Subject: one research robot for all-round camera guidance

Hello,

Our university robotics group wants to find out whether a car's surround-view cameras can guide a warehouse robot. We need one wheeled robot with a camera mast, and expect to order one a year at most.

It works indoors on dry concrete at 1 m/s, for 4 hours a charge, and should recharge within 3 hours when switched off. The base must be rated for 50 kg on its deck, mast included. It has to manage 1:12 ramps and 10 mm door sills. It must stay within 650 mm in width and length and 1,050 mm in height, and weigh under 70 kg.

We own four fisheye cameras: 190 degrees, bodies 24 mm square, two fixing holes 36 mm apart. Together they must see the floor on every side from 0.3 m beyond the body outwards. For comparison we also want obstacles detected without cameras, 5 m ahead and 0.8 m behind. People should notice the robot from every side.

Our charging post has two contacts, one above the other, 146 and 178 mm above the floor, and gives 42 V at 8 A.

A later project will hand over flat trays, up to 330 mm wide and 5 kg, at tables 735 mm high. Please build in the conveyor deck now, but leave it without power. Until then its space is free for equipment.

Emergency stops must follow IEC 60204-1, category 1, and halt the robot within 0.6 m on the level. One must be within reach at the top of the mast.

The budget is 15,000 euros for parts and bought equipment. Your usual prototype suppliers should do: machining, sheet work, casting, welding, printing, moulding, profiles, electronics assembly and catalogue parts.

Regards,
The robotics group

The designer's answer:

**What the ramp and the load ask**

I estimate the robot at 57 kg, about 20 kg of it mast, and work the loads at 62 kg to leave room for growth. For the drives I add the full 50 kg on top, which is harsher than the brief.

- Slope, 1:12: 112 × 9.81 / 12 = 92 N.
- Rolling, at 1.5%: 16 N.
- Starting at 1 m/s²: 112 N.

That makes 108 N steady and 220 N for a start on the ramp.

**Keeping the driven wheels on the floor**

A differential drive turns on the spot with two motors. The supports are the harder choice.

| Option | At the brief's limits | Result |
|---|---|---|
| Fixed drive wheels, four unsprung castors | At a ramp's foot the floor falls 7.2 mm below the wheels, so they hang | Rejected |
| Fixed drive wheels, castors at one end | With the centre of mass estimated 359 mm high, a ramp start needs it 359 × (0.102 + 0.083) = 66 mm off the axle. Moving the 4.8 kg battery 200 mm shifts it 15 mm, and moving the axle instead makes the round base sweep a wider circle | Rejected |
| Sprung drive wheels, four unsprung castors | 12 mm of travel each way follows the floor, and the laser's plane stays level | Chosen |

Two 3.8 N/mm springs per wheel, squeezed 18 mm, give 137 N. The drive's own weight brings this to about 175 N on the floor. Two tyres at a friction of 0.7 then grip with 245 N, against the 220 N needed. At the ramp's foot the wheel load falls to 175 − 7.2 × 7.6 = 120 N and the grip to 168 N. That keeps a loaded robot rolling, but it should not start there.

For more than 10 kg of added load the spring nuts go six turns, or 6 mm, lower. That puts 175 + 6 × 7.6 = 221 N on each wheel. Up to 10 kg the usual setting takes a 10 mm sill: the leading castors then carry about 150 + 54 = 204 N, which asks 1.04 × 204 = 212 N and 8 N for rolling, against 245 N. The nuts are reached from the side with the covers off, and go back afterwards, as the unloaded castors would keep only 258 − 2 × 46 = 166 N.

The castors have 65 mm wheels, the largest that swivel between skirt and battery.

**From motor to tyre**

Each motor gives 0.32 N m. Through 25:1 at 90% that is 7.2 N m, limited to 6 N m. On a 98.5 mm radius, two wheels push 122 N continuously against 108 N, and 365 N at the 18 N m peak. The gearbox is rated 20 N m. At 3,000 rpm the wheel could run 1.24 m/s.

The wheel hangs on its own hollow axle in two 25 × 37 × 7 bearings, so the gearbox shaft carries torque only. With 175 N acting 29.5 mm outside the outer bearing and 15.5 mm between bearings, the outer one carries 175 × 45 / 15.5 = 508 N. A sideways skid adds up to 0.7 × 175 × 98.5 / 15.5 = 778 N, so it sees about 1.3 kN, or 2.0 kN with the springs squeezed 12 mm further, against a static rating of about 2.6 kN.

A spring-applied brake holds 0.4 × 25 = 10 N m at each wheel, where the loaded ramp asks 4.5 N m.

**A mast with a lane through it**

A central post would block the trays. Two uprights, 420 mm apart inside, leave a lane and carry cables in their ducts. Slotted profile suits a single research robot: frames and conveyor can be reset in height, and no welding fixture is needed.

For the conveyor, rollers at 50 mm pitch over 444 mm would mean ten rollers. A belt needs two and a sheet bed. Its drum motor stays unconnected, with both leads parked in blind sockets. The PC's shelf sits 4 mm above the belt meanwhile.

**What the cameras can see**

One camera sits at the middle of each side of the top frame, tilted 45 degrees down. The group's cameras fit the mounts' 24.6 mm square pockets and holes 36 mm apart. The side rails stand out beyond the base, so those cameras see down past it. At front and rear the belt's ends interrupt the view: the sight line from a lens 834 mm up clears them at 16 degrees from vertical and meets the floor about 195 mm beyond the shell.

A 5.6 m laser looks through a slot at the front, and three 1 m sonars look to the rear. Light bands, a beacon, a blue floor spot and a side lamp warn people.

**Stopping and charging**

Both stop buttons act on two channels of a safety relay. The drives brake at 1 m/s², so from 1 m/s they need 1 s and 0.5 m. Power to them drops after 1.2 s.

The 36 V, 20 Ah pack holds 720 Wh, which is 4.1 hours at 175 W. At a steady 8 A it would refill in 2.5 hours, by a circuit separate from the main switch.

**Making one without paying for tools**

The budget decides this table. Moulded or thermoformed covers would need forms for a single set, so they are printed. The tyres and light bands are the exceptions: they need a simple two-part mould and a bending form.

| Pieces | Material | Process and what it asks |
|---|---|---|
| Chassis floor, bulkheads, castor saddles, lamp feet | Mild steel S235 | Laser; all but the flat floor are bent, with an inside radius equal to thickness |
| Deck, adapter plate, carriages, belt sides | Aluminium 6061-T6 | Laser, then holes drilled, countersunk or tapped |
| Equipment box walls and lid, belt bed, shelf | Aluminium 5052-H32 | Laser; bent where needed |
| Carriers | Aluminium 6061-T6 | Milled; pilot and bearing seat bored in one set-up |
| Axles; hubs, posts, idler plugs and shaft | Steel C45; aluminium 6061-T6 | Turned |
| Guide rods; bushes | Hardened shaft steel; phosphor bronze | Turned, rods then ground |
| Tyres | Natural rubber | Moulded, bonded to the hub |
| Covers, dock plate, terminal cap | PA12 | Powder printed; wide covers lie diagonally in the bed |
| Light bands | Acrylic | Laser-cut, bent hot over a form |
| Corner clamps, camera mounts | PETG | Filament printed on a flat face |
| Uprights, rails | Aluminium 6063-T6 | Profile, sawn and drilled |
| Belt return rails; feet | Acetal | Sawn bar; turned |

Motors, gearboxes, brakes, castors, battery, sensors, drives, computers, lamps and the belt are bought.

**Cables that move**

Motor, brake and encoder cables have a slack bow for the suspension. Dock and sonar leads have loops that let their covers come 150 mm away. Grommets line the cable holes in the walls.

**Assembly and service**

1. Fit castors, feet, posts and equipped bulkheads to the floor, then the laser.
2. Bring in each complete drive from the side and stand its rods in the floor.
3. Fit deck, user panel, battery and covers.
4. Add mast foot and equipment box, then belt deck, shelf, lower frame and top frame.

The front and rear covers each come off by four screws, giving access to fuses and battery.

**Check against the brief**

| Target | Verdict |
|---|---|
| 650 mm wide and long, 1,050 mm high | Met: 574 wide, about 565 long, 946 high |
| Under 70 kg | Met by estimate, 57 kg; to be weighed |
| 50 kg on the deck | Met for drive and grip by calculation; to be tested. The strength of deck, floor and castor saddles isn't shown and must be worked out before release |
| 1 m/s | Met by calculation: 1.24 m/s at 3,000 rpm |
| 1:12 ramp | Met by calculation; a loaded start at its foot needs the second spring setting, which gives 1.4 × 166 = 232 N of grip there, against 220 × 92 / 112 = 181 N for the brief's 62 + 30 = 92 kg |
| 10 mm sill | Without added load, met straight on: the leading castors carry up to about 150 N, which asks 1.04 × 150 = 156 N of push. Crossed askew, the sill can meet a side foot, so that is to be tested. With the rated 50 kg on the deck, which is 30 kg more than the mast, missed: 1.04 × 312 = 324 N against 245 N of grip at the usual spring setting. It then needs a wedge. The second setting adds 46 N a wheel: 1.04 × 266 = 277 N against 1.4 × 221 = 309 N of grip, while the outer axle bearings see up to 2.3 kN. Rolling, at 1.5% of the other 636 N, takes 10 N more and leaves 8% on an assumed friction, so the wedge stays until this is tested. If the grip falls short, room must be made for larger castor wheels |
| 4 hours; recharge in 3 | 4.1 and 2.5 hours by calculation, from the pack's full capacity; little in hand on the first, so to be tested; a shortfall needs a larger pack. The second isn't shown, as the current falls when the pack nears 42 V: a full charge must be timed |
| Charging post | Heights met: 146 and 178 mm. The light bands stand about 4 mm further forward, some 46 mm to each side, so the fit to the post is to be tested. A flat post over 92 mm wide would meet the bands first: the group must be asked for its shape, and the dock plate then brought forward |
| Floor view from 0.3 m | Met at the middle of each side, 0.2 m at worst; corners to be tested |
| Obstacles at 5 m and 0.8 m | Met by sensor range, 5.6 m and 1 m; to be tested |
| Seen from every side | To be tested |
| Category 1 stop in 0.6 m, button at mast top | 0.5 m by calculation, which leaves 0.1 s for relay and drives to respond; to be checked from their data and tested |
| Trays at 735 mm | Height and width met: the belt's top is at 709 + 26 = 735 mm, and it is 372 wide. The bed sags 1 to 5 mm under 5 kg, depending on how firmly its flanges hold; to be tested, and stiffened if trays catch |
| 15,000 euros | Not costed. Printed covers, stock profile and bought drives serve it. All parts must be priced before release, with a die if the uprights' 150 × 22 mm profile isn't stock |

Weak spots that stay open:

- The castors stand only 204 mm apart sideways. They carry about 258 N, so 258 × 102 / 900 = 29 N on the top frame starts to lift one side. Bends are limited to 0.8 m/s². Six fixed feet under the floor's rim, 13 mm above the ground, are there to catch the robot before it falls. Those at the sides reach 226 mm out, past the tyres' tread, and touch at a tilt of 13 / 124 = 0.105, just as the drive's travel ends. The centre of mass has then moved 359 × 0.105 = 38 mm of the 102, and tipping further takes about 608 × 188 / 900 = 127 N on the top frame. The feet clear a 10 mm sill by 3 mm and a ramp's foot by 13 − 91 / 12 = 5 mm. If a sill is crossed askew, one castor on it can bring a side foot 124 × 10 / 204 = 6 mm lower, to strike the sill's top 3 mm, so the feet have a 4 mm bevel to ride over it. The catch and the sill are to be tested.
- The top frame's corners sweep a 730 mm circle, wider than the base. The controller turns on the spot only where that circle is clear, and at no more than 0.5 m/s at the wheels, which moves the corners at 0.5 × 365 / 202 = 0.9 m/s.
- A hard stop downhill without added load can just unload a castor pair. The front and rear feet are there for this. If the supply fails, the brakes pull 20 / 0.0985 = 203 N even on the level, where 258 × 157 / 359 = 113 N lifts the pair; the pitch onto a foot must be worked out.

**Still open**

- The robot is not released before its feet have been tested, both in a tip to each side and over a sill crossed askew. If they don't catch it, the castors must stand wider.
- The group must be asked whether the wedge, the slower bends and the 730 mm turning circle suit it.

design.py (build123d, millimetres) builds the pieces and their assembly, and ends with product, the parts list, where each made piece names the folder of its shop programs. Its other words: bodies: what moves as one, the first standing still; joins: how the copies of a body hold; joints: a tree, each at 0 in the pose drawn; stops: copies that meet at the end of a range; couples: gears, screws, belts and cables; rolls: how it runs on the floor; springs: their two ends; cables: drawn only; order: each copy with the way it comes from, and how far; show: about six seconds of the product at work; along: threaded on before the wire is fixed; yearly: how many are made in a year; spec: the ratings, loads, sizes and flows of such a product; drives: what moves each axis; tools: tool points with their payload. Part 1 of 4:

FILE: design.py
"""A round differential-drive base that carries a rail tower with four surround-view cameras.

The robot's front is -y and its left +x. Azimuths run from the front toward the left.
"""
import math
from functools import cache

from build123d import *


UP, DOWN, LEFT, RIGHT, REAR, FRONT = (0, 0, 1), (0, 0, -1), (1, 0, 0), (-1, 0, 0), (0, 1, 0), (0, -1, 0)
CUT = Mode.SUBTRACT


def both(x, y):
    return [(x, y), (-x, y)]


def four(x, y):
    return both(x, -y) + both(x, y)


def circle_of(count, diameter, first=0):
    turns = [math.radians(first + 360 * k / count) for k in range(count)]
    return [(diameter / 2 * math.cos(t), diameter / 2 * math.sin(t)) for t in turns]


# ---------------------------------------------------------------- sizes
# ISO metric threads: pitch, clearance hole, and the shank of a self-clinching nut or stand-off
PITCH = {3: 0.5, 4: 0.7, 5: 0.8, 6: 1, 8: 1.25}
CLEAR = {3: 3.4, 4: 4.5, 5: 5.5, 6: 6.6, 8: 9}
CLINCH = {3: 4.2, 4: 5.4, 5: 6.4, 6: 8.7}
SINK = 2.24  # ISO 10642 head, in diameters
TAPPING_PILOT, TAPPING_CLEAR = 2.3, 3.3
LEAD_IN = 0.5
EDGE_BREAK = 0.3  # on the open cut edges of plates and rails too large to tumble; drawn square

# Wheels
WHEEL_D, WHEEL_W, TRACK = 197, 40, 404
WHEEL_Z, WHEEL_X = WHEEL_D / 2, TRACK / 2 - WHEEL_W / 2
RIM_D, RIM_T, TYRE_EDGE = 177, 6, 6
WEB_FROM, WEB_T = 7, 8
WHEEL_BOLTS = circle_of(4, 32, 45)
RATIO = 25

# Chassis
FLOOR_Z, FLOOR_T, FLOOR_R = 32, 4, 255
FLOOR_TOP = FLOOR_Z + FLOOR_T
WELL_X, WELL_Y = 178, 86
# Feet that catch a tipping robot: 13 above the ground they clear a 10 mm sill, and their bevel rides over one that is crossed askew.
RIM_FEET, RIM_FOOT_D, RIM_FOOT_Z, RIM_FOOT_BEVEL, RIM_FOOT_SEAT = four(218, 102) + [(0, 240), (0, -240)], 24, 13, 4, 12
DECK_TOP, DECK_T, DECK_R = 298, 6, 245
DECK_Z = DECK_TOP - DECK_T
BAY_H = DECK_Z - FLOOR_TOP
POST_D, POSTS, END_TAP = 16, four(190, 120), 16
TOMMY_D = 4  # a cross hole by which a post or rod is held while its screws are tightened
WALL_T, WALL_W, WALL_Y, WALL_FLANGE = 3, 276, 46, 27
WALL_BOLT_X, WALL_BOLT_Y = 90, 28
OVAL_L, OVAL_W = 60, 32
TUNNELS, MOTOR_WINDOWS = both(116, 244), both(48, 172)
GROMMET_D, DECK_WAY_Y = 22, -125
DECK_WAYS = [(0, DECK_WAY_Y), (-50, DECK_WAY_Y)]

# Sprung drives
# Between the castors the floor falls away by 7.2, at the foot of a 1:12 ramp as at a 13 mm sill.
ROD_D, ROD_PLAY, ROD_X, ROD_Y, TRAVEL = 12, 0.1, 160, 50, 12
RODS = four(ROD_X, ROD_Y)
ROD_FOOT_D, ROD_FOOT_PLAY, ROD_FOOT_L, ROD_L, ROD_TIP = 9, 0.05, 3.5, BAY_H + 5, 1  # the foot stands in the floor, the tip slides in the deck
ROD_WASHER = (12, 6.4, 1.6)  # ISO 7089
BUSH_D, BUSH_L, BUSH_FLANGE_D, BUSH_FLANGE_T, BUSH_PRESS = 16, 16, 30, 2.5, 0.04
BUFFER_D, BUFFER_T, ROD_CLEAR = 20, 4, 12.2
CARRIER_T, CARRIER_W, CARRIER_HIGH, CARRIER_CORNER = 36, 132, 35, 4
CARRIER_IN, CARRIER_LOW = ROD_X - CARRIER_T / 2, WHEEL_Z - BUSH_FLANGE_T - TRAVEL - BUFFER_T - FLOOR_TOP
# This setting serves up to 10 kg of added load; beyond that the spring nuts go 6 lower, which puts 221 N on each wheel.
# 3.8 N/mm a spring, squeezed 18: with the drive's own weight 175 N on each wheel, and still 120 N at a ramp's foot.
# The tyres grip with 245 N (friction 0.7), where a start up a 1:12 ramp with the full payload asks 220. Empty, the castors keep 260 N and lift at a
# drive force of 110 N or more, where starts and stops ask 62; past that the springs catch the chassis with 370 N m/rad against its weight's 220.
# Sideways a pair of castors lifts at 1.2 m/s2, so the controller takes bends at 0.8.
# It turns on the spot only where a circle of 730 is clear, at no more than 0.5 m/s at the wheels.
SPRING_D, SPRING_WIRE, SPRING_COILS, SPRING_L, SPRING_FREE = 28, 3, 14, 86, 104
SPRING_Z = WHEEL_Z + CARRIER_HIGH + BUSH_FLANGE_T
SEAT_Z, SEAT_L, SEAT_COLLAR, SEAT_NOSE_D, SEAT_NOSE_L = SPRING_Z + TRAVEL + BUFFER_T, 84, 14, 18.5, 38
SEAT_THREAD, SEAT_PITCH, SEAT_RELIEF, SPRING_NUT_D, SPRING_NUT_H = 20, 1, 3, 32, 7.6  # ring nut M20x1
SEAT_RAMP = (SEAT_THREAD - SEAT_NOSE_D) / 2
SEAT_PIN, SEAT_PIN_PLAY, SEAT_PIN_Z = 5, 0.2, SEAT_L + SEAT_COLLAR / 2
ROD_PIN_Z, ROD_TOMMY_Z = SEAT_Z + SEAT_PIN_Z - SEAT_PIN_PLAY / 2 - FLOOR_TOP, 236
PILOT_D, PILOT_L, GEARBOX_BOLTS = 40, 3, circle_of(4, 52, 45)  # 60 mm planetary gearbox flange
GEARBOX_L, MOTOR_L, ENCODER_L, MOTOR_BOLTS, ENCODER_BOLTS = 58, 42, 16, circle_of(4, 70, 45), both(16, 0)
BRAKE_D, BRAKE_L, BRAKE_SEAT, BRAKE_DISC_D, BRAKE_BOLTS = 56, 20, 15, 39, [(0, 23.5), (0, -23.5)]
MOTOR_PILOT_D, COUNTERBORE_D, COUNTERBORE_L = 50, 10, 6
BEARING_ID, BEARING_OD, BEARING_W = 25, 37, 7  # 6805
LIP_D, LIP_T, SPACER_L, SPACER_PLAY = 34, 2, 8.5, 0.1
END_FLOAT = 0.2  # the gearbox seats on its flange and leaves the outer rings free
BEARING_XS = [CARRIER_IN + PILOT_L + SPACER_L + k * (SPACER_L + BEARING_W) for k in (0, 1)]
SEAT_FIT = 0.01  # k6 seat
AXLE_TAIL, AXLE_SHOULDER_D, AXLE_FLANGE_D, AXLE_FLANGE_T, SPIGOT_D, SPIGOT_L, SPIGOT_PLAY = 4.5, 28, 42, 10, 23, 5, 0.04
AXLE_X = BEARING_XS[0] - AXLE_TAIL
AXLE_SEAT_L = BEARING_XS[1] + BEARING_W - AXLE_X
AXLE_FACE = WHEEL_X + WEB_FROM - AXLE_X
CLIP_GROOVE_D, CLIP_GROOVE_W, CLIP_T = 23.9, 1.3, 1.2  # DIN 471, 25 mm shaft
SHAFT_D, SHAFT_L, KEY_W, KEY_L, KEYWAY_TO = 14, 35, 5, 25, 9.3  # DIN 6885 key

# Casters
# The largest that swivel between skirt and battery. A 13 mm sill asks a push of 1.33 times the leading pair's load: 200 N without payload, within the
# tyres' grip (245 N) and peak torque (365 N), but the rim feet keep sills to 10 mm. At the usual spring setting the grip doesn't grow with the payload: over 7 mm with 25 kg, or 4 mm with 50 kg, a sill needs a wedge.
CASTERS = four(102, 175)
CASTER_H, CASTER_WHEEL_D, CASTER_WHEEL_W, CASTER_HUB_W, TRAIL = 82, 65, 22, 26, 18
CASTER_PLATE_T, CASTER_BOLTS, RACE_D, RACE_Z, FORK_T = 2.5, four(22, 22), 44, CASTER_H - 14, 2
CASTER_WELL_D, CASTER_WELL_MOUTH, SADDLE_TURN = 110, 64, 30
SADDLE_TURNS = [SADDLE_TURN, -SADDLE_TURN, -SADDLE_TURN, SADDLE_TURN]
SADDLE_T, SADDLE_SPAN, SADDLE_L, SADDLE_W, SADDLE_TIP_W, SADDLE_FEET = 4, 114, 172, 80, 44, four(77, 12)

# Covers
SHELL_R, SHELL_TOP_R, SHELL_T, SKIRT_Z, SHOULDER_Z, SHELL_EDGE = 260, 255, 3, 28, 226, 6
SEAMS, SEAM_GAP = (57, 131), 0.08  # azimuths where the four covers, and the lengths of band on them, meet
LAP, LAP_T, LAP_PLAY, LAP_ZS = 1.5, 2, 0.5, ((42, 128), (230, 276))  # degrees by which a side cover reaches behind its neighbours
BAND_R, BAND_Z, BAND_H, BAND_T, BAND_RIM, BAND_PLAY, RIM_EDGE = 270, 179, 78, 3, 7, 0.5, 3
BAND_FROM, BAND_TO = 19, 139  # azimuths of the round ends' centres
LIGHTS, LIGHT_HOLE_D = (32, 63, 94, 125), 22
LIGHT_R, LIGHT_BOARD, LIGHT_BOLTS = 256, (26, 44), [(0, 17), (0, -17)]
SLOT_Y, SLOT_Z, SLOT_H, SLOT_FLOOR_T, SLOT_BEVEL = -153, 98, 30, 4, 3
ARCH_W, ARCH_TOP = 140, 130
LEG_T, LEG_ZS = 6.5, (40, 138)  # the wall is thicker round a wheel's arch, where its two legs stand free
LUG_R, LUG_W, LUG_H, LUG_LEAD, INSERT_D, INSERT_L = 236, 16, 12, 2, 5, 8
TOP_LUGS, FEET = (6, 45, 63, 117, 145, 174), (20, 50, 63, 117, 138, 170)  # a cover hangs from the deck, and its feet cling to the floor's edge
MAGNET_D, MAGNET_T, MAGNET_Z, FOOT_D = 6, 3, FLOOR_Z + FLOOR_T / 2, 10
DOCK_W, DOCK_Z, DOCK_Y, DOCK_T, DOCK_CORNER, DOCK_BOLTS = 60, 162, -252, 9, 5, both(24.5, 0)
CONTACT_L, CONTACT_W, CONTACT_T, CONTACT_CORNER, CONTACT_BACK = 38, 12, 8, 3, 2
CONTACT_ROWS, CONTACT_BOLTS, CONTACT_TAP = (16, -16), both(10, 0), 5
TERMINAL_WAY, RING_LUG, TERMINAL_WASHER = 10, (7, 3.2, 0.8), (6, 3.2, 0.4)  # the lug lies on the brass itself
CONTACT_TAPS = CONTACT_BOLTS + [(0, 0)]
SONARS, SONAR_Z, SONAR_D, SONAR_BOSS = (150, 180, 210), 110, 18, 8
PRINT_PLAY = 0.3

# Equipment in the base
EAR_T, BOARD_T, STANDOFF_L, SOCKET_D, SOCKET_H = 3, 1.6, 10, 10, 6
LASER_Y, LASER_Z, LASER_BOLTS = -200, 54, four(20, 20)
LASER_STEP_Y, LASER_MOUNT_W, LASER_MOUNT_T, LASER_FEET = -152, 54, 2.5, both(16, -132)
BATTERY, PAD, PAD_T, PAD_SQUEEZE = (220, 72, 160), (190, 40), 3, 1
HOOP_DEEP = BATTERY[1] + PAD_T - PAD_SQUEEZE
HOOP_T, HOOP_H, HOOP_Z, HOOP_BOLTS = 2, 76, 138, four(126, 26)
CLIP_W, CLIP_LEG, CLIP_BOLT, CLIP_SET, CLIP_XS = 24, 30, 18, 3, (60, -60)
POWER_BOARD, POWER_BOLTS, POWER_BOARD_Z = (184, 86), four(87, 38) + [(0, 38), (0, -38)], 237
POWER_PLUGS = {"battery": (14, 26), "drives": (8, -24), "converter": (-18, -24), "tower": (-40, -24),
               "base stop": (-72, 2), "tower stop": (-72, -12), "coil": (-74, -29), "relay": (-57, 0), "enable": (-57, -15), "status": (-57, -29),
               "dock": (46, -30), "socket": (76, -30), "charge": (60, 28)}
SIGNAL_BOARD, SIGNAL_BOLTS = (96, 66), four(43, 28)
SIGNAL_PLUGS = {"supply": (38, 4), "out 1": (-26, -26), "out 2": (0, -26), "out 3": (26, -26),
                "sonar 1": (-24, 25), "sonar 2": (0, 25), "sonar 3": (24, 25)}
SIGNAL_USB = (-49, SIGNAL_PLUGS["supply"][1], BOARD_T + 4.5)  # the controller module's own socket
SERVO_SPOTS, CONTACTOR_Z, CONVERTER_Z, COMPUTER_Z, RELAY_AT = both(76, 105), 90, 245, 235, (0, -87)
PANEL, PANEL_T, PANEL_Y, PANEL_BOLTS, PANEL_WINDOW = (240, 72), 2, 166, four(113, 29), (212, 54)
PANEL_HOLE_D = 22.5  # IEC 60947-5-1 panel hole
PANEL_XS = {"Stop button": -86, "Power button": -36, "Service port": -2, "Charge socket": 32, "Main switch": 78}
SWITCH_W, SWITCH_L, SWITCH_COLLAR, SWITCH_SHAFT = 48, 46, 6, 6

# Slotted rail, 40 series with 8 mm slots
RAIL, RAIL_EDGE, RAIL_CORE_D, RAIL_WALL, RAIL_VOID = 40, 2, 6.8, 1.6, 6.3
SLOT_LIP, SLOT_DEPTH = 2.5, 12.6
SLOT_HALF = [(4.1, 0), (4.1, SLOT_LIP), (10.5, SLOT_LIP), (10.5, 8.4), (6.3, SLOT_DEPTH)]  # half width, depth

# Tower
UPRIGHT_X, UPRIGHT_T, UPRIGHT_W, UPRIGHT_TOP, UPRIGHT_EDGE = 210, 22, 150, 908, 3
UPRIGHT_WALL, UPRIGHT_SLOT_Y, UPRIGHT_PORTS, PORT_BOSS = 2, 52, both(37, 6) + both(69, 15), 9
UPRIGHT_GROOVE, DIE_RADIUS, VOID_RADIUS = (1, 4), 0.4, 1.5  # the groove along each narrow face; the least radius, and that of the voids
UPRIGHT_WAYS = (350, 775)  # cable holes
PORT_PLUG_D, PORT_PLUG_L, PORT_PLUG_LAND = 5 - PITCH[5] + 0.04, 8, 1  # the end cap's plugs, and the land of the diamond one
ADAPTER_T, ADAPTER_BOLTS, DOWELS = 6, four(188, 66) + both(110, 60) + both(95, -170), both(170, 0)
DOWEL_D, DOWEL_PLAY, DOWEL_PRESS, DOWEL_SLOT, ROD_WAY = 6, 0.2, 0.03, 9, 15
TOWER_Z = DECK_TOP + ADAPTER_T
BOX_T, BOX_TOP, BOX_X, BOX_Y, NOSE_X, NOSE_Y = 1.5, 403, 226, 77.5, 116, -220
PILLAR, PILLAR_X, PILLAR_BOLT_Z, PILLAR_TAP = 12, 134, 317, 8
PILLARS = four(PILLAR_X, BOX_Y - BOX_T - PILLAR / 2) + both(100, -200)
BOX_WAY = (-180, 365)
RAIL_GAP = 0.5  # at each end of a cross rail: a frame goes in closed up, and its brackets are tightened after the bolts in the uprights
LONG_RAIL_L, CROSS_RAIL_L, OUTER_RAIL_L = 450, 2 * (UPRIGHT_X - RAIL - RAIL_GAP), 440
RAIL_X, RAIL_Y, OUTER_X = UPRIGHT_X - RAIL / 2, LONG_RAIL_L / 2 - RAIL / 2, 267
LOW_FRAME_Z, TOP_FRAME_Z = 466, 892
ANGLE_T, ANGLE_BOLT = 6, 22
CLAMP_L, CLAMP_W, CLAMP_T, CLAMP_END, CLAMP_CHAMFER, CLAMP_SKIN = 152, 89, 16, 6, 30, 4
CLAMP_X, CLAMP_Y = OUTER_X + RAIL / 2, OUTER_RAIL_L / 2 + CLAMP_END
CLAMP_BOLTS = [(OUTER_X, -180), (RAIL_X, -158), (150, -RAIL_Y)]
MOUNT_L, MOUNT_T, MOUNT_W, MOUNT_H, MOUNT_BROW, MOUNT_BOLTS = 90, 7, 48, 50, 14, both(35, 0)
CAMERA, CAMERA_SUNK, CAMERA_TILT, CAMERA_BOLTS = 24, 14, 45, both(18, 0)
MOUNT_WASHER, FRAME_WASHER, LOCK_WASHER = (18, 6.4, 1.6), (23, 8.4, 4), (11, 6.4, 0.7)  # ISO 7093, DIN 6340, DIN 6798
LAMP_FOOT_T, LAMP_FOOT_W, LAMP_LUG, LAMP_PIVOT = 3, 20, 40, 17
LAMP_PLAY = 0.5  # the lug slips into the coated fork, and its screws draw the legs in
LAMP_FORK = LAMP_LUG + LAMP_PLAY
SPOT_TILT, SPOT_AXIS, SPOT_FACE, LENS_D, LENS_PITCH = 12, 52, 47, 54, 62
SIDE_LAMP_Y, SIDE_LAMP_TILT = 138, 35
HOLDER_ZS, HOLDER_WINDOW, HOLDER_T = (480, 630), (18, 5), 1.5  # cable holders
STOP_PLATE, STOP_PLATE_T, STOP_PLATE_AT = (116, 96), 3, (-66, 176)  # second stop, and the reset, on top of the rear rail
STOP_BUTTONS, STOP_BOLTS = {"Stop button": (-24, -18), "Reset button": (32, -18)}, both(40, RAIL_Y - STOP_PLATE_AT[1])

# Upper shelf: a belt deck that is out of use, and only carries the PC
ROLLER_D, ROLLER_Y, ROLLER_Z, BELT_T, BELT_W = 48, 222, 709, 2, 372
CARRIAGE_T, CARRIAGE_W, CARRIAGE_Z, CARRIAGE_ROWS, CARRIAGE_SLOT, CARRIAGE_SLOT_XS = 8, 144, 545, (565, 640), (8, 60), (-19, 0, 19)
SIDE_T, SIDE_H = 8, 60
SHIM_L, SHIM_W, SHIM_T = 35, 30, 1  # the deck goes in with 2 of play, which shims then fill
SIDE_X = UPRIGHT_X - SHIM_T - CARRIAGE_T - SIDE_T
SIDE_BOLTS, BED_BOLTS = both(55, 10) + both(55, -18), both(135, 13) + both(135, -7)
TAKE_UP, TAKE_UP_PLAY, TAKE_UP_NOTCH = 6, 0.3, 4  # each way; the belt's length may stray by 0.5%, which is 2.6 here
TAKE_UP_Y = TAKE_UP_NOTCH - ROLLER_Y - SIDE_H / 2
BED_T, BED_L, BED_FLANGE = 1.5, 380, 38
IDLER_WALL, IDLER_AXLE_D, PLUG_L, PLUG_FLANGE, PLUG_BORE, GLUE_GAP, COLLAR_L = 2, 15, 14, 2, 24, 0.1, 2
IDLER_ID, IDLER_OD, IDLER_W = 12, 28, 8  # 6001
IDLER_SEAT = IDLER_OD - 0.02  # N7
IDLER_END, IDLER_TIP = SIDE_X - COLLAR_L, SIDE_X + SIDE_T + 2
DRUM_STUB_D, DRUM_STUB_FLATS, DRUM_STUB_L = 12, 10, 16
RETURN_W, RETURN_H, RETURN_L, RETURN_BOLT_Y, EDGE_TAP = 25, 12, 352, 150, 10
CAP_D, CAP_H, CAP_T, CAP_BOLTS, CAP_PLUGS, M12_D = 58, 24, 2.5, [(0, 22), (0, -22)], (9, -9), 12
SHELF_T, SHELF_YS, SHELF_BOLT_YS, SHELF_Z = 2, (-176, 50), (-160, 35), ROLLER_Z + SIDE_H / 2
PC, PC_AT, PC_FEET, PC_VESA = (240, 200, 36), (60, -70), four(100, 80), four(50, 50)  # VESA 100
TRAY, TRAY_T, TRAY_LIFT = (230, 190), 3, 4
TRAY_Z = SHELF_Z + SHELF_T + PC[2] + TRAY_LIFT
BEACON_AT, FUSE_BOX_AT, LAMP_BOARD_AT = (-80, 67), (30, 72), (-20, 0)  # on the tray
VIDEO_Y, TIE_X = -70, -92

# Cased units: body, fixing holes, and sockets (place, way), all from the middle of the mounting face
UNITS = {
    "Servo drive": ((78, 80, 30), four(45, 28), {
        "supply": ((0, -20, 30), UP), "bus 1": ((20, 23, 30), UP), "bus 2": ((-20, 23, 30), UP),
        **{f"top {u}": ((u, 40, 18), REAR) for u in (-30, -18, -6, 6, 18, 30)}}),
    "Contactor": ((38, 50, 42), [(0, 32), (0, -32)], {
        "in": ((-10, 14, 42), UP), "coil": ((10, 14, 42), UP), "out 1": ((10, -10, 42), UP), "out 2": ((-10, -10, 42), UP)}),
    "Safety relay": ((100, 64, 23), both(57, 0), {"": ((-40, -32, 12), FRONT)}),
    "Converter": ((100, 56, 28), four(57, 20), {
        "in": ((50, 0, 17), LEFT), "out 1": ((-50, 8, 17), RIGHT), "out 2": ((-50, -8, 17), RIGHT)}),
    "Computer": ((150, 90, 42), four(82, 27), {
        "supply": ((75, 16, 29), LEFT), "service": ((75, -4, 29), LEFT), "signals": ((75, 2, 14), LEFT), "tower": ((-75, 16, 29), RIGHT),
        "inputs": ((-75, 2, 29), RIGHT), "button": ((-75, -12, 29), RIGHT), "battery": ((-75, -5, 14), RIGHT),
        "bus": ((28, -45, 23), FRONT), "inertial": ((0, -45, 23), FRONT), "laser": ((-28, -45, 23), FRONT)}),
    "Inertial unit": ((30, 28, 12), both(21, 0), {"usb": ((0, 0, 12), UP)}),
    "Lead holder": ((30, 40, 28), [(0, 27), (0, -27)], {"motor": ((-15, 8, 18), RIGHT), "halls": ((-15, -8, 18), RIGHT)}),
    "Fuse box": ((60, 34, 26), both(37, 0), {
        "in": ((21, 0, 26), UP), "pc": ((7, 0, 26), UP), "video": ((-7, 0, 26), UP), "lamps": ((-21, 0, 26), UP)}),
    "Video unit": ((84, 40, 62), both(54, 0), {
        **{f"camera {k + 1}": ((u, -20, 22), FRONT) for k, u in enumerate((-30, -10, 10, 30))},
        "supply": ((20, -20, 46), FRONT), "usb": ((-20, -20, 46), FRONT)}),
}
FINNED = ("Converter", "Computer", "Video unit")


# ---------------------------------------------------------------- features
def facing(point, way, x_dir=None):
    return Plane(point, x_dir=x_dir, z_dir=way).location


def at_z(points, z):
    return [(x, y, z) for x, y in points]


def at_y(points, y):
    return [(x, y, z) for x, z in points]


def at_x(points, x):
    return [(x, y, z) for y, z in points]


def shifted(points, by):
    return [(x + by[0], y + by[1]) for x, y in points]


def turned_by(points, angle):
    c, s = math.cos(math.radians(angle)), math.sin(math.radians(angle))
    return [(x * c - y * s, x * s + y * c) for x, y in points]


def radial(azimuth, r=1, z=0):
    return Vector(r * math.sin(math.radians(azimuth)), -r * math.cos(math.radians(azimuth)), z)


def either_side(azimuths):
    return [side * a for a in azimuths for side in (1, -1)]


def meridian(azimuth):
    return Plane((0, 0, 0), x_dir=radial(azimuth), z_dir=radial(azimuth).cross(Vector(UP)))


def lug_points(azimuths):
    return [p for a in azimuths for p in both(radial(a, LUG_R).X, radial(a, LUG_R).Y)]


def block(xs, ys, zs, mode=Mode.ADD):
    with Locations((min(xs), min(ys), min(zs))):
        Box(abs(xs[1] - xs[0]), abs(ys[1] - ys[0]), abs(zs[1] - zs[0]), align=Align.MIN, mode=mode)


def boss(d, length, points=((0, 0, 0),), way=UP, mode=Mode.ADD):
    with Locations(*[facing(p, way) for p in points]):
        Cylinder(d / 2, length, align=(Align.CENTER, Align.CENTER, Align.MIN), mode=mode)


def holes(d, depth, points=((0, 0, 0),), way=UP):
    boss(d, depth, points, way, CUT)


def cone_cut(d, depth, points, way):
    with Locations(*[facing(p, way) for p in points]):
        Cone(d / 2, 0, depth, align=(Align.CENTER, Align.CENTER, Align.MIN), mode=CUT)


def countersunk(m, depth, points, way=DOWN):
    holes(CLEAR[m], depth, points, way)
    cone_cut(SINK * m, SINK * m / 2, points, way)


def drill_depth(m, depth):
    return depth + 2 * PITCH[m]


def tapped_blind(m, depth, points, way):
    core = m - PITCH[m]
    holes(m, depth, points, way)
    holes(core, drill_depth(m, depth), points, way)
    cone_cut(core, 0.3 * core, [Vector(p) + Vector(way) * drill_depth(m, depth) for p in points], way)


def outline(points, plane=Plane.XY, corner=0):
    with BuildSketch(plane) as sketch:
        Polygon(*points, align=None)
        if corner:
            fillet(sketch.vertices(), corner)
    return sketch.sketch


def slab(w, h, t, corner, at=(0, 0, 0), mode=Mode.ADD):
    with BuildSketch(Plane(at)) as sketch:
        RectangleRounded(w, h, corner)
    extrude(sketch.sketch, t, mode=mode)


def oval(length, width, t, place, turn=0, mode=CUT):
    with BuildSketch(Plane(place)) as sketch:
        SlotOverall(length, width, rotation=turn)
    extrude(sketch.sketch, t, mode=mode)


def lathe(profile, mode=Mode.ADD):
    """Revolves (diameter, z) corners about Z; a third number chamfers that corner."""
    points = []
    for before, (d, z, *edge), after in zip(profile[-1:] + profile, profile, profile[1:] + profile):
        here = Vector(d / 2, z)
        points += [here + (Vector(p[0] / 2, p[1]) - here).normalized() * edge[0] for p in (before, after)] if edge else [here]
    revolve(outline(points, Plane.XZ), Axis.Z, mode=mode)


def ring(outer, inner, length, z=0):
    lathe([(inner, z), (outer, z), (outer, z + length), (inner, z + length)])


def folded(path, t, plane):
    """Section of a strip whose left face follows path, with square bends of inside radius t."""
    path = [Vector(p) for p in path]
    ways = [(b - a).normalized() for a, b in zip(path, path[1:])]
    rights = [Vector(), *[Vector(w.Y, -w.X) * t for w in ways], Vector()]
    other = [p + a + b for p, a, b in zip(path, rights, rights[1:])]
    with BuildSketch(plane) as sketch:
        Polygon(*other, *path[::-1], align=None)
        for k in range(1, len(path) - 1):
            inner, outer = (path[k], other[k]) if ways[k - 1].cross(ways[k]).Z > 0 else (other[k], path[k])
            fillet(sketch.vertices().sort_by_distance(inner)[0], t)
            fillet(sketch.vertices().sort_by_distance(outer)[0], 2 * t)
    return sketch.sketch


# ---------------------------------------------------------------- chassis
SADDLE_BOLTS = [p for spot, turn in zip(CASTERS, SADDLE_TURNS) for p in shifted(turned_by(SADDLE_FEET, turn), spot)]
WALL_BOLTS = four(WALL_BOLT_X, WALL_BOLT_Y)
SADDLE_TAPS = turned_by(CASTER_BOLTS, SADDLE_TURN) + turned_by(CASTER_BOLTS, -SADDLE_TURN)
FLOOR_UNIT_TAPS = UNITS["Inertial unit"][1] + shifted(UNITS["Safety relay"][1], RELAY_AT)


def make_chassis_floor():
    with BuildPart() as floor:
        boss(2 * FLOOR_R, FLOOR_T)
        for side in (1, -1):
            slab(2 * (FLOOR_R - WELL_X), 2 * WELL_Y, FLOOR_T, 8, (side * FLOOR_R, 0, 0), CUT)
        holes(CASTER_WELL_D, FLOOR_T, at_z(CASTERS, 0))
        for x, y in CASTERS:  # each well opens through the rim, and its saddle bridges the gap
            with Locations(facing((x, y, 0), UP, (x, y, 0))):
                Box(CASTER_WELL_D, CASTER_WELL_MOUTH, FLOOR_T, align=(Align.MIN, Align.CENTER, Align.MIN), mode=CUT)
        holes(CLEAR[6], FLOOR_T, at_z(POSTS, 0))
        holes(ROD_FOOT_D, FLOOR_T, at_z(RODS, 0))
        holes(CLEAR[5], FLOOR_T, at_z(WALL_BOLTS, 0))
        holes(4, FLOOR_T, at_z(SADDLE_BOLTS + LASER_FEET + RIM_FEET, 0))
        holes(3, FLOOR_T, at_z(FLOOR_UNIT_TAPS, 0))
    return floor.part


def make_deck():
    with BuildPart() as deck:
        boss(2 * DECK_R, DECK_T)
        slab(*PANEL_WINDOW, DECK_T, 6, (0, PANEL_Y, 0), CUT)
        holes(GROMMET_D, DECK_T, at_z(DECK_WAYS, 0))
        holes(ROD_D, DECK_T, at_z(RODS, 0))
        holes(CLINCH[6], DECK_T, at_z(ADAPTER_BOLTS, 0))
        holes(DOWEL_D - DOWEL_PRESS, DECK_T, at_z(DOWELS, 0))
        holes(4, DECK_T, at_z(shifted(PANEL_BOLTS, (0, PANEL_Y)), 0))
        countersunk(6, DECK_T, at_z(POSTS, DECK_T))
        countersunk(5, DECK_T, at_z(WALL_BOLTS, DECK_T))
        countersunk(4, DECK_T, at_z(lug_points(TOP_LUGS), DECK_T))
    return deck.part


def make_post():
    with BuildPart() as post:
        lathe([(0, 0), (POST_D, 0, LEAD_IN), (POST_D, BAY_H, LEAD_IN), (0, BAY_H)])
        tapped_blind(6, END_TAP, [(0, 0, 0)], UP)
        tapped_blind(6, END_TAP, [(0, 0, BAY_H)], DOWN)
        holes(TOMMY_D, POST_D, [(-POST_D / 2, 0, BAY_H / 2)], LEFT)
    return post.part


def bulkhead(taps, standoffs, windows):
    """A channel that stands across the chassis; holes are given as (x, height above the ground)."""
    tip = WALL_Y - WALL_FLANGE
    extrude(folded([(-tip, DECK_Z - WALL_T), (WALL_T - WALL_Y, DECK_Z - WALL_T), (WALL_T - WALL_Y, FLOOR_TOP + WALL_T), (-tip, FLOOR_TOP + WALL_T)],
                   WALL_T, Plane.YZ), WALL_W / 2, both=True)
    holes(CLINCH[5], BAY_H, at_z(both(WALL_BOLT_X, -WALL_BOLT_Y), FLOOR_TOP))
    holes(3, WALL_T, at_y(taps, -WALL_Y), REAR)
    if standoffs:
        holes(CLINCH[3], WALL_T, at_y(standoffs, -WALL_Y), REAR)
    for spots, turn in ((TUNNELS, 90), (windows, 0)):
        for spot in at_y(spots, -WALL_Y):
            oval(OVAL_L, OVAL_W, WALL_T, facing(spot, REAR, LEFT), turn)


FRONT_WALL_TAPS = ([p for spot in SERVO_SPOTS for p in shifted(UNITS["Servo drive"][1], spot)]
                   + shifted(UNITS["Contactor"][1], (0, CONTACTOR_Z)) + shifted(UNITS["Converter"][1], (0, CONVERTER_Z)))
BATTERY_TOP = FLOOR_TOP + BATTERY[2]
REAR_WALL_TAPS = (shifted(UNITS["Computer"][1], (0, COMPUTER_Z)) + shifted(HOOP_BOLTS, (0, HOOP_Z))
                  + [(x, BATTERY_TOP + CLIP_BOLT) for x in CLIP_XS])


def make_front_bulkhead():
    with BuildPart() as wall:
        bulkhead(FRONT_WALL_TAPS, shifted(POWER_BOLTS, (0, POWER_BOARD_Z)), MOTOR_WINDOWS)
    return wall.part


def make_rear_bulkhead():
    with BuildPart() as wall:
        bulkhead(REAR_WALL_TAPS, [], [])
    return wall.part


def make_caster_saddle():
    rise, leg, tip = CASTER_H - FLOOR_TOP, SADDLE_SPAN / 2 + SADDLE_T, SADDLE_L / 2
    knee = leg + 2 * SADDLE_T
    with BuildPart() as saddle:
        extrude(folded([(-tip, SADDLE_T), (-leg, SADDLE_T), (-leg, rise + SADDLE_T), (leg, rise + SADDLE_T), (leg, SADDLE_T), (tip, SADDLE_T)],
                       SADDLE_T, Plane.XZ), SADDLE_W / 2, both=True)
        for sx, sy in four(1, 1):
            extrude(outline([(sx * knee, sy * SADDLE_W / 2), (sx * tip, sy * SADDLE_TIP_W / 2), (sx * tip, sy * SADDLE_W / 2)]), SADDLE_T, dir=UP, mode=CUT)
        holes(CLEAR[4], SADDLE_T, at_z(SADDLE_FEET, 0))
        holes(4, SADDLE_T, at_z(SADDLE_TAPS, rise))
    return saddle.part


def make_rim_foot():
    """On its face against the floor's underside; +z points to the ground."""
    high, head = FLOOR_Z - RIM_FOOT_Z, 8
    with BuildPart() as foot:
        lathe([(CLEAR[4], 0), (RIM_FOOT_D, 0), (RIM_FOOT_D, high, RIM_FOOT_BEVEL), (head, high), (head, RIM_FOOT_SEAT), (CLEAR[4], RIM_FOOT_SEAT)])
    return foot.part


def make_laser_mount():
    top, t = LASER_Z - FLOOR_TOP, LASER_MOUNT_T
    with BuildPart() as mount:
        extrude(folded([(LASER_Y - LASER_MOUNT_W / 2, top), (LASER_STEP_Y, top), (LASER_STEP_Y, t), (LASER_FEET[0][1] + 10, t)], t, Plane.YZ),
                LASER_MOUNT_W / 2, both=True)
        holes(CLEAR[3], t, at_z(shifted(LASER_BOLTS, (0, LASER_Y)), top - t))
        holes(CLEAR[4], t, at_z(LASER_FEET, 0))
    return mount.part


def make_battery_hoop():
    half, deep, tip = BATTERY[0] / 2 + LEAD_IN + HOOP_T, HOOP_DEEP + HOOP_T, WALL_W / 2 - 3
    with BuildPart() as hoop:
        extrude(folded([(-tip, HOOP_T), (-half, HOOP_T), (-half, deep), (half, deep), (half, HOOP_T), (tip, HOOP_T)], HOOP_T, Plane.XY), HOOP_H / 2, both=True)
        holes(CLEAR[3], HOOP_T, at_y(HOOP_BOLTS, 0), REAR)
        holes(CLINCH[3], HOOP_T, at_y(SIGNAL_BOLTS, deep), FRONT)
    return hoop.part


def make_battery_pad():
    with BuildPart() as pad:
        slab(*PAD, PAD_T, 4)
    return pad.part


def make_battery_clip():
    with BuildPart() as clip:
        extrude(folded([(HOOP_T, CLIP_LEG), (HOOP_T, HOOP_T), (CLIP_LEG, HOOP_T)], HOOP_T, Plane.YZ), CLIP_W / 2, both=True)
        oval(CLEAR[3] + CLIP_SET, CLEAR[3], HOOP_T, facing((0, 0, CLIP_BOLT), REAR, UP))
    return clip.part


def make_user_panel():
    with BuildPart() as panel:
        slab(*PANEL, PANEL_T, 7)
        holes(CLEAR[4], PANEL_T, at_z(PANEL_BOLTS, 0))
        holes(PANEL_HOLE_D, PANEL_T, [(x, 0, 0) for x in PANEL_XS.values()])
    return panel.part


# ---------------------------------------------------------------- sprung drives
def make_guide_rod():
    d, foot = ROD_D - ROD_PLAY, ROD_FOOT_D - ROD_FOOT_PLAY
    with BuildPart() as rod:
        lathe([(0, -ROD_FOOT_L), (foot, -ROD_FOOT_L, LEAD_IN), (foot, 0), (d, 0), (d, ROD_L, ROD_TIP), (0, ROD_L)])
        tapped_blind(6, END_TAP, [(0, 0, -ROD_FOOT_L)], UP)
        holes(SEAT_PIN + SEAT_PIN_PLAY, ROD_D, [(-ROD_D / 2, 0, ROD_PIN_Z)], LEFT)
        holes(TOMMY_D, ROD_D, [(-ROD_D / 2, 0, ROD_TOMMY_Z)], LEFT)
    return rod.part


def make_carrier():
    """Built on the wheel's axis, between its two rods; +x points to the wheel."""
    face = CARRIER_T / 2
    with BuildPart() as carrier:
        block((-face, face), (-CARRIER_W / 2, CARRIER_W / 2), (-CARRIER_LOW, CARRIER_HIGH))
        fillet(carrier.edges().filter_by(Axis.X), CARRIER_CORNER)
        holes(PILOT_D, PILOT_L, [(-face, 0, 0)], LEFT)
        holes(BEARING_OD, CARRIER_T - LIP_T, [(-face, 0, 0)], LEFT)
        holes(LIP_D, CARRIER_T, [(-face, 0, 0)], LEFT)
        holes(CLEAR[5], CARRIER_T, at_x(GEARBOX_BOLTS, -face), LEFT)
        holes(COUNTERBORE_D, COUNTERBORE_L, at_x(GEARBOX_BOLTS, face), RIGHT)
        holes(BUSH_D, CARRIER_LOW + CARRIER_HIGH, [(0, ROD_Y, CARRIER_HIGH), (0, -ROD_Y, CARRIER_HIGH)], DOWN)
        for d, points, way in ((PILOT_D, [(-face, 0, 0)], LEFT), (BEARING_OD, [(PILOT_L - face, 0, 0)], LEFT),
                               (BUSH_D, [(0, ROD_Y, CARRIER_HIGH), (0, -ROD_Y, CARRIER_HIGH)], DOWN)):
            cone_cut(d + 2 * LEAD_IN, d / 2 + LEAD_IN, points, way)
    return carrier.part


def make_guide_bush():
    with BuildPart() as bush:
        lathe([(ROD_D, BUSH_FLANGE_T, LEAD_IN), (BUSH_FLANGE_D, BUSH_FLANGE_T), (BUSH_FLANGE_D, 0), (BUSH_D + BUSH_PRESS, 0),
               (BUSH_D + BUSH_PRESS, -BUSH_L, LEAD_IN), (ROD_D, -BUSH_L, LEAD_IN)])
    return bush.part


def make_buffer():
    with BuildPart() as buffer:
        ring(BUFFER_D, ROD_CLEAR, BUFFER_T)
    return buffer.part


def make_wheel_spring():
    with BuildPart() as spring:
        ring(SPRING_D, SPRING_D - 2 * SPRING_WIRE, SPRING_L)
    return spring.part


def make_spring_seat():
    """A sleeve that a screw pins to its rod. Its nose is the bump stop, and a ring nut on its thread sets the spring."""
    top, relief = SEAT_L + SEAT_COLLAR, SEAT_L - SEAT_RELIEF
    with BuildPart() as seat:
        lathe([(ROD_CLEAR, 0, LEAD_IN), (SEAT_NOSE_D, 0, LEAD_IN), (SEAT_NOSE_D, SEAT_NOSE_L - SEAT_RAMP), (SEAT_THREAD, SEAT_NOSE_L), (SEAT_THREAD, relief),
               (SEAT_NOSE_D, relief), (SEAT_NOSE_D, SEAT_L), (BUSH_FLANGE_D, SEAT_L), (BUSH_FLANGE_D, top), (ROD_CLEAR, top, LEAD_IN)])
        holes(SEAT_PIN, BUSH_FLANGE_D, [(-BUSH_FLANGE_D / 2, 0, SEAT_PIN_Z)], LEFT)
    return seat.part


def make_bearing_spacer():
    with BuildPart() as spacer:
        ring(BEARING_OD - SPACER_PLAY, LIP_D, SPACER_L - END_FLOAT)
    return spacer.part


def make_axle_spacer():
    """Carries the pressing force from one inner ring to the other."""
    with BuildPart() as spacer:
        ring(AXLE_SHOULDER_D, BEARING_ID + SPACER_PLAY, SPACER_L)
    return spacer.part


def make_axle():
    seat, back, groove = BEARING_ID + SEAT_FIT, AXLE_FACE - AXLE_FLANGE_T, AXLE_TAIL - CLIP_GROOVE_W
    with BuildPart() as axle:
        lathe([(SHAFT_D, 0, LEAD_IN), (seat, 0, LEAD_IN), (seat, groove), (CLIP_GROOVE_D, groove), (CLIP_GROOVE_D, AXLE_TAIL), (seat, AXLE_TAIL),
               (seat, AXLE_SEAT_L), (AXLE_SHOULDER_D, AXLE_SEAT_L), (AXLE_SHOULDER_D, back), (AXLE_FLANGE_D, back), (AXLE_FLANGE_D, AXLE_FACE),
               (SPIGOT_D - SPIGOT_PLAY, AXLE_FACE), (SPIGOT_D - SPIGOT_PLAY, AXLE_FACE + SPIGOT_L, LEAD_IN), (SHAFT_D, AXLE_FACE + SPIGOT_L)])
        block((0, KEYWAY_TO), (-KEY_W / 2, KEY_W / 2), (0, AXLE_FACE + SPIGOT_L), CUT)
        holes(5, AXLE_FLANGE_T, at_z(WHEEL_BOLTS, back))
    return axle.part


def make_wheel_hub():
    inside, web = RIM_D - 2 * RIM_T, WEB_FROM + WEB_T
    with BuildPart() as hub:
        lathe([(SPIGOT_D, WEB_FROM, LEAD_IN), (inside, WEB_FROM), (inside, 0, LEAD_IN), (RIM_D, 0, LEAD_IN), (RIM_D, WHEEL_W, LEAD_IN),
               (inside, WHEEL_W, LEAD_IN), (inside, web), (SPIGOT_D, web)])
        holes(CLEAR[5], WEB_T, at_z(WHEEL_BOLTS, WEB_FROM))
    return hub.part


def make_tyre():
    with BuildPart() as tyre:
        ring(WHEEL_D, RIM_D, WHEEL_W)
        fillet(tyre.edges().filter_by(GeomType.CIRCLE).sort_by(SortBy.RADIUS)[-2:], TYRE_EDGE)
    return tyre.part


# ---------------------------------------------------------------- covers
def sector(profile, start, end):
    """A profile of (radius, z) swept round the base from one azimuth to another."""
    with BuildPart() as swept:
        revolve(outline(profile, meridian(start)), Axis.Z, end - start)
    return swept.part


def band(inner, outer, height):
    """The left light band's shape between two radii: an arc with round ends."""
    low, high = BAND_Z - height / 2, BAND_Z + height / 2
    profile = [(inner, low), (outer, low), (outer, high), (inner, high)]
    with BuildPart() as arc:
        add(sector(profile, BAND_FROM, BAND_TO))
        for azimuth, beyond in ((BAND_FROM, -15), (BAND_TO, 15)):
            with BuildPart(mode=Mode.PRIVATE) as end:
                boss(height, BAND_R, [radial(azimuth, 100, BAND_Z)], radial(azimuth))
                add(sector([(inner, low - 1), (outer, low - 1), (outer, high + 1), (inner, high + 1)], *sorted((azimuth, azimuth + beyond))), mode=Mode.INTERSECT)
            add(end.part)
    return arc.part


def light_place(azimuth):
    return facing(radial(azimuth, LIGHT_R, BAND_Z), -radial(azimuth), radial(azimuth - 90))


@cache
def skin():
    """The whole shell of the base, from which the four covers are cut."""
    lip, floor_r = DECK_R + LEAD_IN, BAND_R - BAND_T
    with BuildPart() as rim:
        add(band(SHELL_R - 2, BAND_R, BAND_H + 2 * BAND_RIM))
        fillet(rim.faces().sort_by(lambda f: -min(math.hypot(v.X, v.Y) for v in f.vertices()))[0].outer_wire().edges(), RIM_EDGE)
    with BuildPart() as shell:
        with BuildSketch(Plane.YZ) as wall:
            Polygon((SHELL_R - SHELL_T, SKIRT_Z), (SHELL_R, SKIRT_Z), (SHELL_R, SHOULDER_Z), (SHELL_TOP_R, DECK_TOP), (lip, DECK_TOP), (lip, DECK_Z),
                    (SHELL_TOP_R - SHELL_T, DECK_Z), (SHELL_R - SHELL_T, SHOULDER_Z), align=None)
            fillet(wall.vertices().sort_by_distance((SHELL_TOP_R, DECK_TOP))[0], SHELL_EDGE)
        revolve(axis=Axis.Z)
        for shape, mode in ((rim.part, Mode.ADD), (band(floor_r, BAND_R + 2, BAND_H + 2 * BAND_PLAY), CUT), (band(SHELL_R - 6, floor_r - SHELL_T, BAND_H), CUT)):
            add([shape, shape.mirror(Plane.YZ)], mode=mode)
        for azimuth in either_side(LIGHTS):
            spots = [radial(azimuth, LIGHT_R, BAND_Z + v) for _, v in LIGHT_BOLTS]
            boss(7, floor_r - LIGHT_R - 1, spots, radial(azimuth))
            holes(TAPPING_PILOT, floor_r - LIGHT_R - 2, spots, radial(azimuth))
            holes(LIGHT_HOLE_D, 20, [radial(azimuth, LIGHT_R, BAND_Z)], radial(azimuth))
        inner, low = LUG_R - LUG_W / 2, DECK_Z - LUG_H
        lug = [(inner, low), (SHELL_TOP_R - 1, low), (SHELL_TOP_R - 1, DECK_Z), (inner + LUG_LEAD, DECK_Z), (inner, DECK_Z - LUG_LEAD)]
        for azimuth in either_side(TOP_LUGS):
            extrude(outline(lug, meridian(azimuth)), LUG_W / 2, both=True)
        holes(INSERT_D, INSERT_L + 2, at_z(lug_points(TOP_LUGS), DECK_Z), DOWN)
        for azimuth in either_side(FEET):
            boss(FOOT_D, MAGNET_T, [radial(azimuth, FLOOR_R + PRINT_PLAY, MAGNET_Z)], radial(azimuth))
            holes(MAGNET_D + PRINT_PLAY, MAGNET_T, [radial(azimuth, FLOOR_R, MAGNET_Z)], radial(azimuth))
    return shell.part


def between_seams(shape, start, end):
    add(shape)
    add(sector([(100, 0), (300, 0), (300, 320), (100, 320)], start + SEAM_GAP, end - SEAM_GAP), mode=Mode.INTERSECT)


def inside_r(z):
    return SHELL_R - SHELL_T - (SHELL_R - SHELL_TOP_R) * max(0, z - SHOULDER_Z) / (DECK_Z - SHOULDER_Z)


BED_TURN = 45  # the two wide covers lie across the powder bed's diagonal


def on_diagonal(shape):
    with BuildPart() as laid:
        add(shape, rotation=(0, 0, BED_TURN))
    return laid.part


def make_front_cover():
    low, top, notch = SLOT_Z - SLOT_FLOOR_T, SLOT_Z + SLOT_H, LASER_MOUNT_W + 2
    with BuildPart() as recess:
        boss(2 * SHELL_R - SHELL_T, top + SHELL_T - low, [(0, 0, low)])
        block((-BAND_R, BAND_R), (-BAND_R, SLOT_Y + SHELL_T), (0, DECK_TOP), Mode.INTERSECT)
    with BuildPart() as bevel:
        lathe([(2 * (SHELL_R - SLOT_BEVEL - 1), SLOT_Z + 1), (2 * (SHELL_R + 1), SLOT_Z - SLOT_BEVEL - 1), (2 * (SHELL_R + 1), SLOT_Z + 1)])
        block((-BAND_R, BAND_R), (-BAND_R, SLOT_Y), (0, DECK_TOP), Mode.INTERSECT)
    with BuildPart() as front:
        between_seams(skin(), -SEAMS[0], SEAMS[0])
        add(recess.part)
        block((-BAND_R, BAND_R), (-BAND_R, SLOT_Y), (SLOT_Z, top), CUT)
        add(bevel.part, mode=CUT)
        holes(notch, top - low, [(0, LASER_Y, low)])
        block((-notch / 2, notch / 2), (LASER_Y, SLOT_Y + SHELL_T), (low, top), CUT)
        pad = DOCK_W / 2 + SHELL_T + 1
        block((-pad, pad), (DOCK_Y - 5, DOCK_Y + SHELL_T), (top + 1, DOCK_Z + pad))
        with BuildSketch(Plane(facing((0, DOCK_Y, DOCK_Z), FRONT, LEFT))):
            RectangleRounded(DOCK_W + 2 * PRINT_PLAY, DOCK_W + 2 * PRINT_PLAY, DOCK_CORNER)
        extrude(amount=2 * DOCK_T, mode=CUT)
        block((-17, 17), (DOCK_Y, DOCK_Y + SHELL_T), (DOCK_Z - 24, DOCK_Z + 24), CUT)
        holes(TAPPING_CLEAR, SHELL_T, at_y(shifted(DOCK_BOLTS, (0, DOCK_Z)), DOCK_Y), REAR)
    return on_diagonal(front.part)


def make_rear_cover():
    with BuildPart() as rear:
        between_seams(skin(), SEAMS[1], 360 - SEAMS[1])
        for azimuth in SONARS:
            seat = radial(azimuth, SHELL_R - 1, SONAR_Z)
            boss(SONAR_D + 10, SONAR_BOSS, [seat], -radial(azimuth))
            holes(SONAR_D + 6, 2, [seat], radial(azimuth))
            holes(SONAR_D + LEAD_IN, SONAR_BOSS, [seat], -radial(azimuth))
    return on_diagonal(rear.part)


@cache
def make_left_cover():
    with BuildPart() as side:
        between_seams(skin(), *SEAMS)
        for seam, inward in zip(SEAMS, (1, -1)):
            for low, high in LAP_ZS:
                for start, outer in ((-LAP, -LAP_PLAY), (LAP / 3, 1)):  # the tongue and its root
                    inner = -LAP_PLAY - LAP_T
                    strip = [(inside_r(z) + r, z) for r, z in ((inner, low), (outer, low), (outer, high), (inner, high))]
                    add(sector(strip, *sorted((seam + inward * start, seam + inward * 2 * LAP))))
        thick, thin, (low, high) = SHELL_R - LEG_T, SHELL_R - 1, LEG_ZS
        add(sector([(thick, low), (thin, low), (thin, high), (thick, high)], SEAMS[0] + LAP, SEAMS[1] - LAP))
        with BuildSketch(Plane.YZ.offset(WHEEL_X)):
            RectangleRounded(ARCH_W, 2 * ARCH_TOP, 6)
        extrude(amount=100, mode=CUT)
    return side.part


def make_right_cover():
    left = make_left_cover()
    with BuildPart() as side:
        mirror(left, Plane.YZ)
    return side.part


def make_light_band():
    with BuildPart() as lens:
        between_seams(band(BAND_R - BAND_T, BAND_R, BAND_H), *SEAMS)
    return lens.part


def make_light_band_nose():
    with BuildPart() as lens:
        between_seams(band(BAND_R - BAND_T, BAND_R, BAND_H), 0, SEAMS[0])
    return lens.part


def make_light_band_tail():
    with BuildPart() as lens:
        between_seams(band(BAND_R - BAND_T, BAND_R, BAND_H), SEAMS[1], 180)
    return lens.part


def make_dock_plate():
    with BuildPart() as plate:
        slab(DOCK_W, DOCK_W, DOCK_T, DOCK_CORNER)
        chamfer(plate.edges().group_by(Axis.Z)[-1], 1)
        for v in CONTACT_ROWS:
            slab(CONTACT_L + 2 * PRINT_PLAY, CONTACT_W + 2 * PRINT_PLAY, DOCK_T, CONTACT_CORNER, (0, v, CONTACT_BACK), CUT)
            holes(CLEAR[3], CONTACT_BACK, at_z(shifted(CONTACT_BOLTS, (0, v)), 0))
            holes(TERMINAL_WAY, CONTACT_BACK, [(0, v, 0)])
        holes(TAPPING_PILOT, DOCK_T - 1.5, at_z(DOCK_BOLTS, 0))
    return plate.part


def make_dock_contact():
    with BuildPart() as contact:
        slab(CONTACT_L, CONTACT_W, CONTACT_T, CONTACT_CORNER)
        chamfer(contact.edges().group_by(Axis.Z)[-1], LEAD_IN)
        tapped_blind(3, CONTACT_TAP, at_z(CONTACT_TAPS, 0), UP)
    return contact.part


# ---------------------------------------------------------------- circuit boards
def bare_board(size, bolts):
    slab(*size, BOARD_T, 2)
    holes(3.2, BOARD_T, at_z(bolts, 0))


def make_power_board():
    with BuildPart() as board:
        bare_board(POWER_BOARD, POWER_BOLTS)
    return board.part


def make_signal_board():
    with BuildPart() as board:
        bare_board(SIGNAL_BOARD, SIGNAL_BOLTS)
    return board.part

def make_light_board():
    with BuildPart() as board:
        bare_board(LIGHT_BOARD, LIGHT_BOLTS)
    return board.part


# ---------------------------------------------------------------- tower
UPRIGHT_L = UPRIGHT_TOP - TOWER_Z
FOOT_BOLTS = [(side * (UPRIGHT_X + deep), across) for side in (1, -1) for across, deep in UPRIGHT_PORTS]
TOWER_CONVERTER_AT, LEAD_HOLDER_AT = (75, 0), (-95, 0)
ADAPTER_TAPS = shifted(UNITS["Converter"][1], TOWER_CONVERTER_AT) + shifted(UNITS["Lead holder"][1], LEAD_HOLDER_AT)


def tee(x, y, nose_x, nose_y):
    return [(x, y), (-x, y), (-x, -y), (-nose_x, -y), (-nose_x, nose_y), (nose_x, nose_y), (nose_x, -y), (x, -y)]


def make_adapter_plate():
    with BuildPart() as plate:
        extrude(outline(tee(UPRIGHT_X + UPRIGHT_T, UPRIGHT_W / 2, NOSE_X - 3, NOSE_Y + 3), corner=UPRIGHT_EDGE), ADAPTER_T, dir=UP)
        slab(156, 150, ADAPTER_T, 12, (0, DECK_WAY_Y, 0), CUT)
        holes(CLEAR[6], ADAPTER_T, at_z(ADAPTER_BOLTS, 0))
        holes(DOWEL_D + DOWEL_PLAY, ADAPTER_T, at_z(DOWELS[:1], 0))
        oval(DOWEL_SLOT, DOWEL_D + 2 * DOWEL_PLAY, ADAPTER_T, Pos(*DOWELS[1]))
        holes(ROD_WAY, ADAPTER_T, at_z(RODS, 0))  # the rods draw out upward, which frees a drive
        holes(3, ADAPTER_T, at_z(ADAPTER_TAPS, 0))
        countersunk(5, ADAPTER_T, at_z(FOOT_BOLTS, 0), UP)
        countersunk(4, ADAPTER_T, at_z(PILLARS, 0), UP)
    return plate.part


def make_box_front():
    with BuildPart() as wall:
        extrude(folded([(BOX_X, -BOX_Y), (NOSE_X, -BOX_Y), (NOSE_X, NOSE_Y), (-NOSE_X, NOSE_Y), (-NOSE_X, -BOX_Y), (-BOX_X, -BOX_Y)], BOX_T, Plane.XY),
                BOX_TOP - DECK_TOP, dir=UP)
        holes(CLEAR[4], BOX_T, at_y(both(PILLAR_X, PILLAR_BOLT_Z - DECK_TOP), -BOX_Y), REAR)
    return wall.part


def make_box_back():
    with BuildPart() as wall:
        slab(2 * BOX_X, BOX_TOP - DECK_TOP, BOX_T, 1, (0, (BOX_TOP + DECK_TOP) / 2, 0))
        holes(CLEAR[4], BOX_T, at_z(both(PILLAR_X, PILLAR_BOLT_Z), 0))
        holes(GROMMET_D, BOX_T, at_z([BOX_WAY], 0))
    return wall.part


def make_box_lid():
    with BuildPart() as lid:
        extrude(outline(tee(UPRIGHT_X - 1, BOX_Y, NOSE_X, NOSE_Y), corner=2 * BOX_T), BOX_T, dir=UP)
        holes(CLEAR[4], BOX_T, at_z(PILLARS, 0))
    return lid.part


def make_box_pillar():
    with BuildPart() as pillar:
        Box(PILLAR, PILLAR, BOX_TOP - TOWER_Z, align=(Align.CENTER, Align.CENTER, Align.MIN))
        tapped_blind(4, PILLAR_TAP, [(0, 0, 0)], UP)
        tapped_blind(4, PILLAR_TAP, [(0, 0, BOX_TOP - TOWER_Z)], DOWN)
        holes(4, PILLAR, [(0, -PILLAR / 2, PILLAR_BOLT_Z - TOWER_Z)], REAR)
    return pillar.part


def slot_outline():
    """A T-slot that opens at y = 0 and goes in along +y."""
    return SLOT_HALF + [(-w, d) for w, d in SLOT_HALF[::-1]]


def upright_voids():
    """The cable duct in the middle, and at each side a void behind the T-slot and one in the corner. A solid boss holds each screw port."""
    wall, back, half = UPRIGHT_WALL, UPRIGHT_T - UPRIGHT_WALL, PORT_BOSS / 2
    (inner, inner_deep), (outer, outer_deep) = UPRIGHT_PORTS[::2]
    (wide, _), (narrow, deep) = SLOT_HALF[3:]
    slant, web = wall * math.tan(math.radians(22.5)), inner - half
    left, right, floor = UPRIGHT_SLOT_Y - narrow - slant, UPRIGHT_SLOT_Y + wide + wall, deep + wall
    boss_top, edge = inner_deep + half, UPRIGHT_W / 2 - UPRIGHT_GROOVE[0] - wall
    behind = [(web + wall, boss_top), (left - floor + boss_top, boss_top), (left, floor), (outer - half, floor), (outer - half, back), (web + wall, back)]
    corner = [(right, wall), (edge, wall), (edge, outer_deep - half), (right, outer_deep - half)]
    return [both(web, wall) + both(-web, back), *[[(side * u, v) for u, v in void[::side]] for void in (behind, corner) for side in (1, -1)]]


def upright_section():
    with BuildSketch() as section:
        with Locations((0, UPRIGHT_T / 2)):
            RectangleRounded(UPRIGHT_W, UPRIGHT_T, UPRIGHT_EDGE)
        with Locations(*both(UPRIGHT_W / 2, UPRIGHT_T / 2)):
            Rectangle(2 * UPRIGHT_GROOVE[0], UPRIGHT_GROOVE[1], mode=CUT)
        with Locations(*both(UPRIGHT_SLOT_Y, 0)):
            Polygon(*slot_outline(), align=None, mode=CUT)
        fillet([v for v in section.vertices() if min(v.Y, UPRIGHT_T - v.Y) > UPRIGHT_EDGE + 1 or abs(v.X) < UPRIGHT_W / 2 - UPRIGHT_EDGE - 1], DIE_RADIUS)
        for void in upright_voids():
            add(outline(void, corner=VOID_RADIUS), mode=CUT)
        with Locations(*UPRIGHT_PORTS):
            Circle((5 - PITCH[5]) / 2, mode=CUT)
    return section.sketch


def make_upright():
    with BuildPart() as upright:
        extrude(upright_section(), UPRIGHT_L, dir=UP)
        holes(5, END_TAP, at_z(UPRIGHT_PORTS, 0))
        holes(GROMMET_D, 2 * UPRIGHT_WALL, [(0, 0, z - TOWER_Z) for z in UPRIGHT_WAYS], REAR)
    return upright.part


@cache
def rail_section():
    void = RAIL / 2 - RAIL_WALL - RAIL_VOID / 2
    with BuildSketch() as section:
        RectangleRounded(RAIL, RAIL, RAIL_EDGE)
        Circle(RAIL_CORE_D / 2, mode=CUT)
        for turn in (0, 90, 180, 270):
            Polygon(*turned_by(shifted(slot_outline(), (0, -RAIL / 2)), turn), align=None, mode=CUT)
        with Locations(*four(void, void)):
            RectangleRounded(RAIL_VOID, RAIL_VOID, 1, mode=CUT)
    return section.sketch
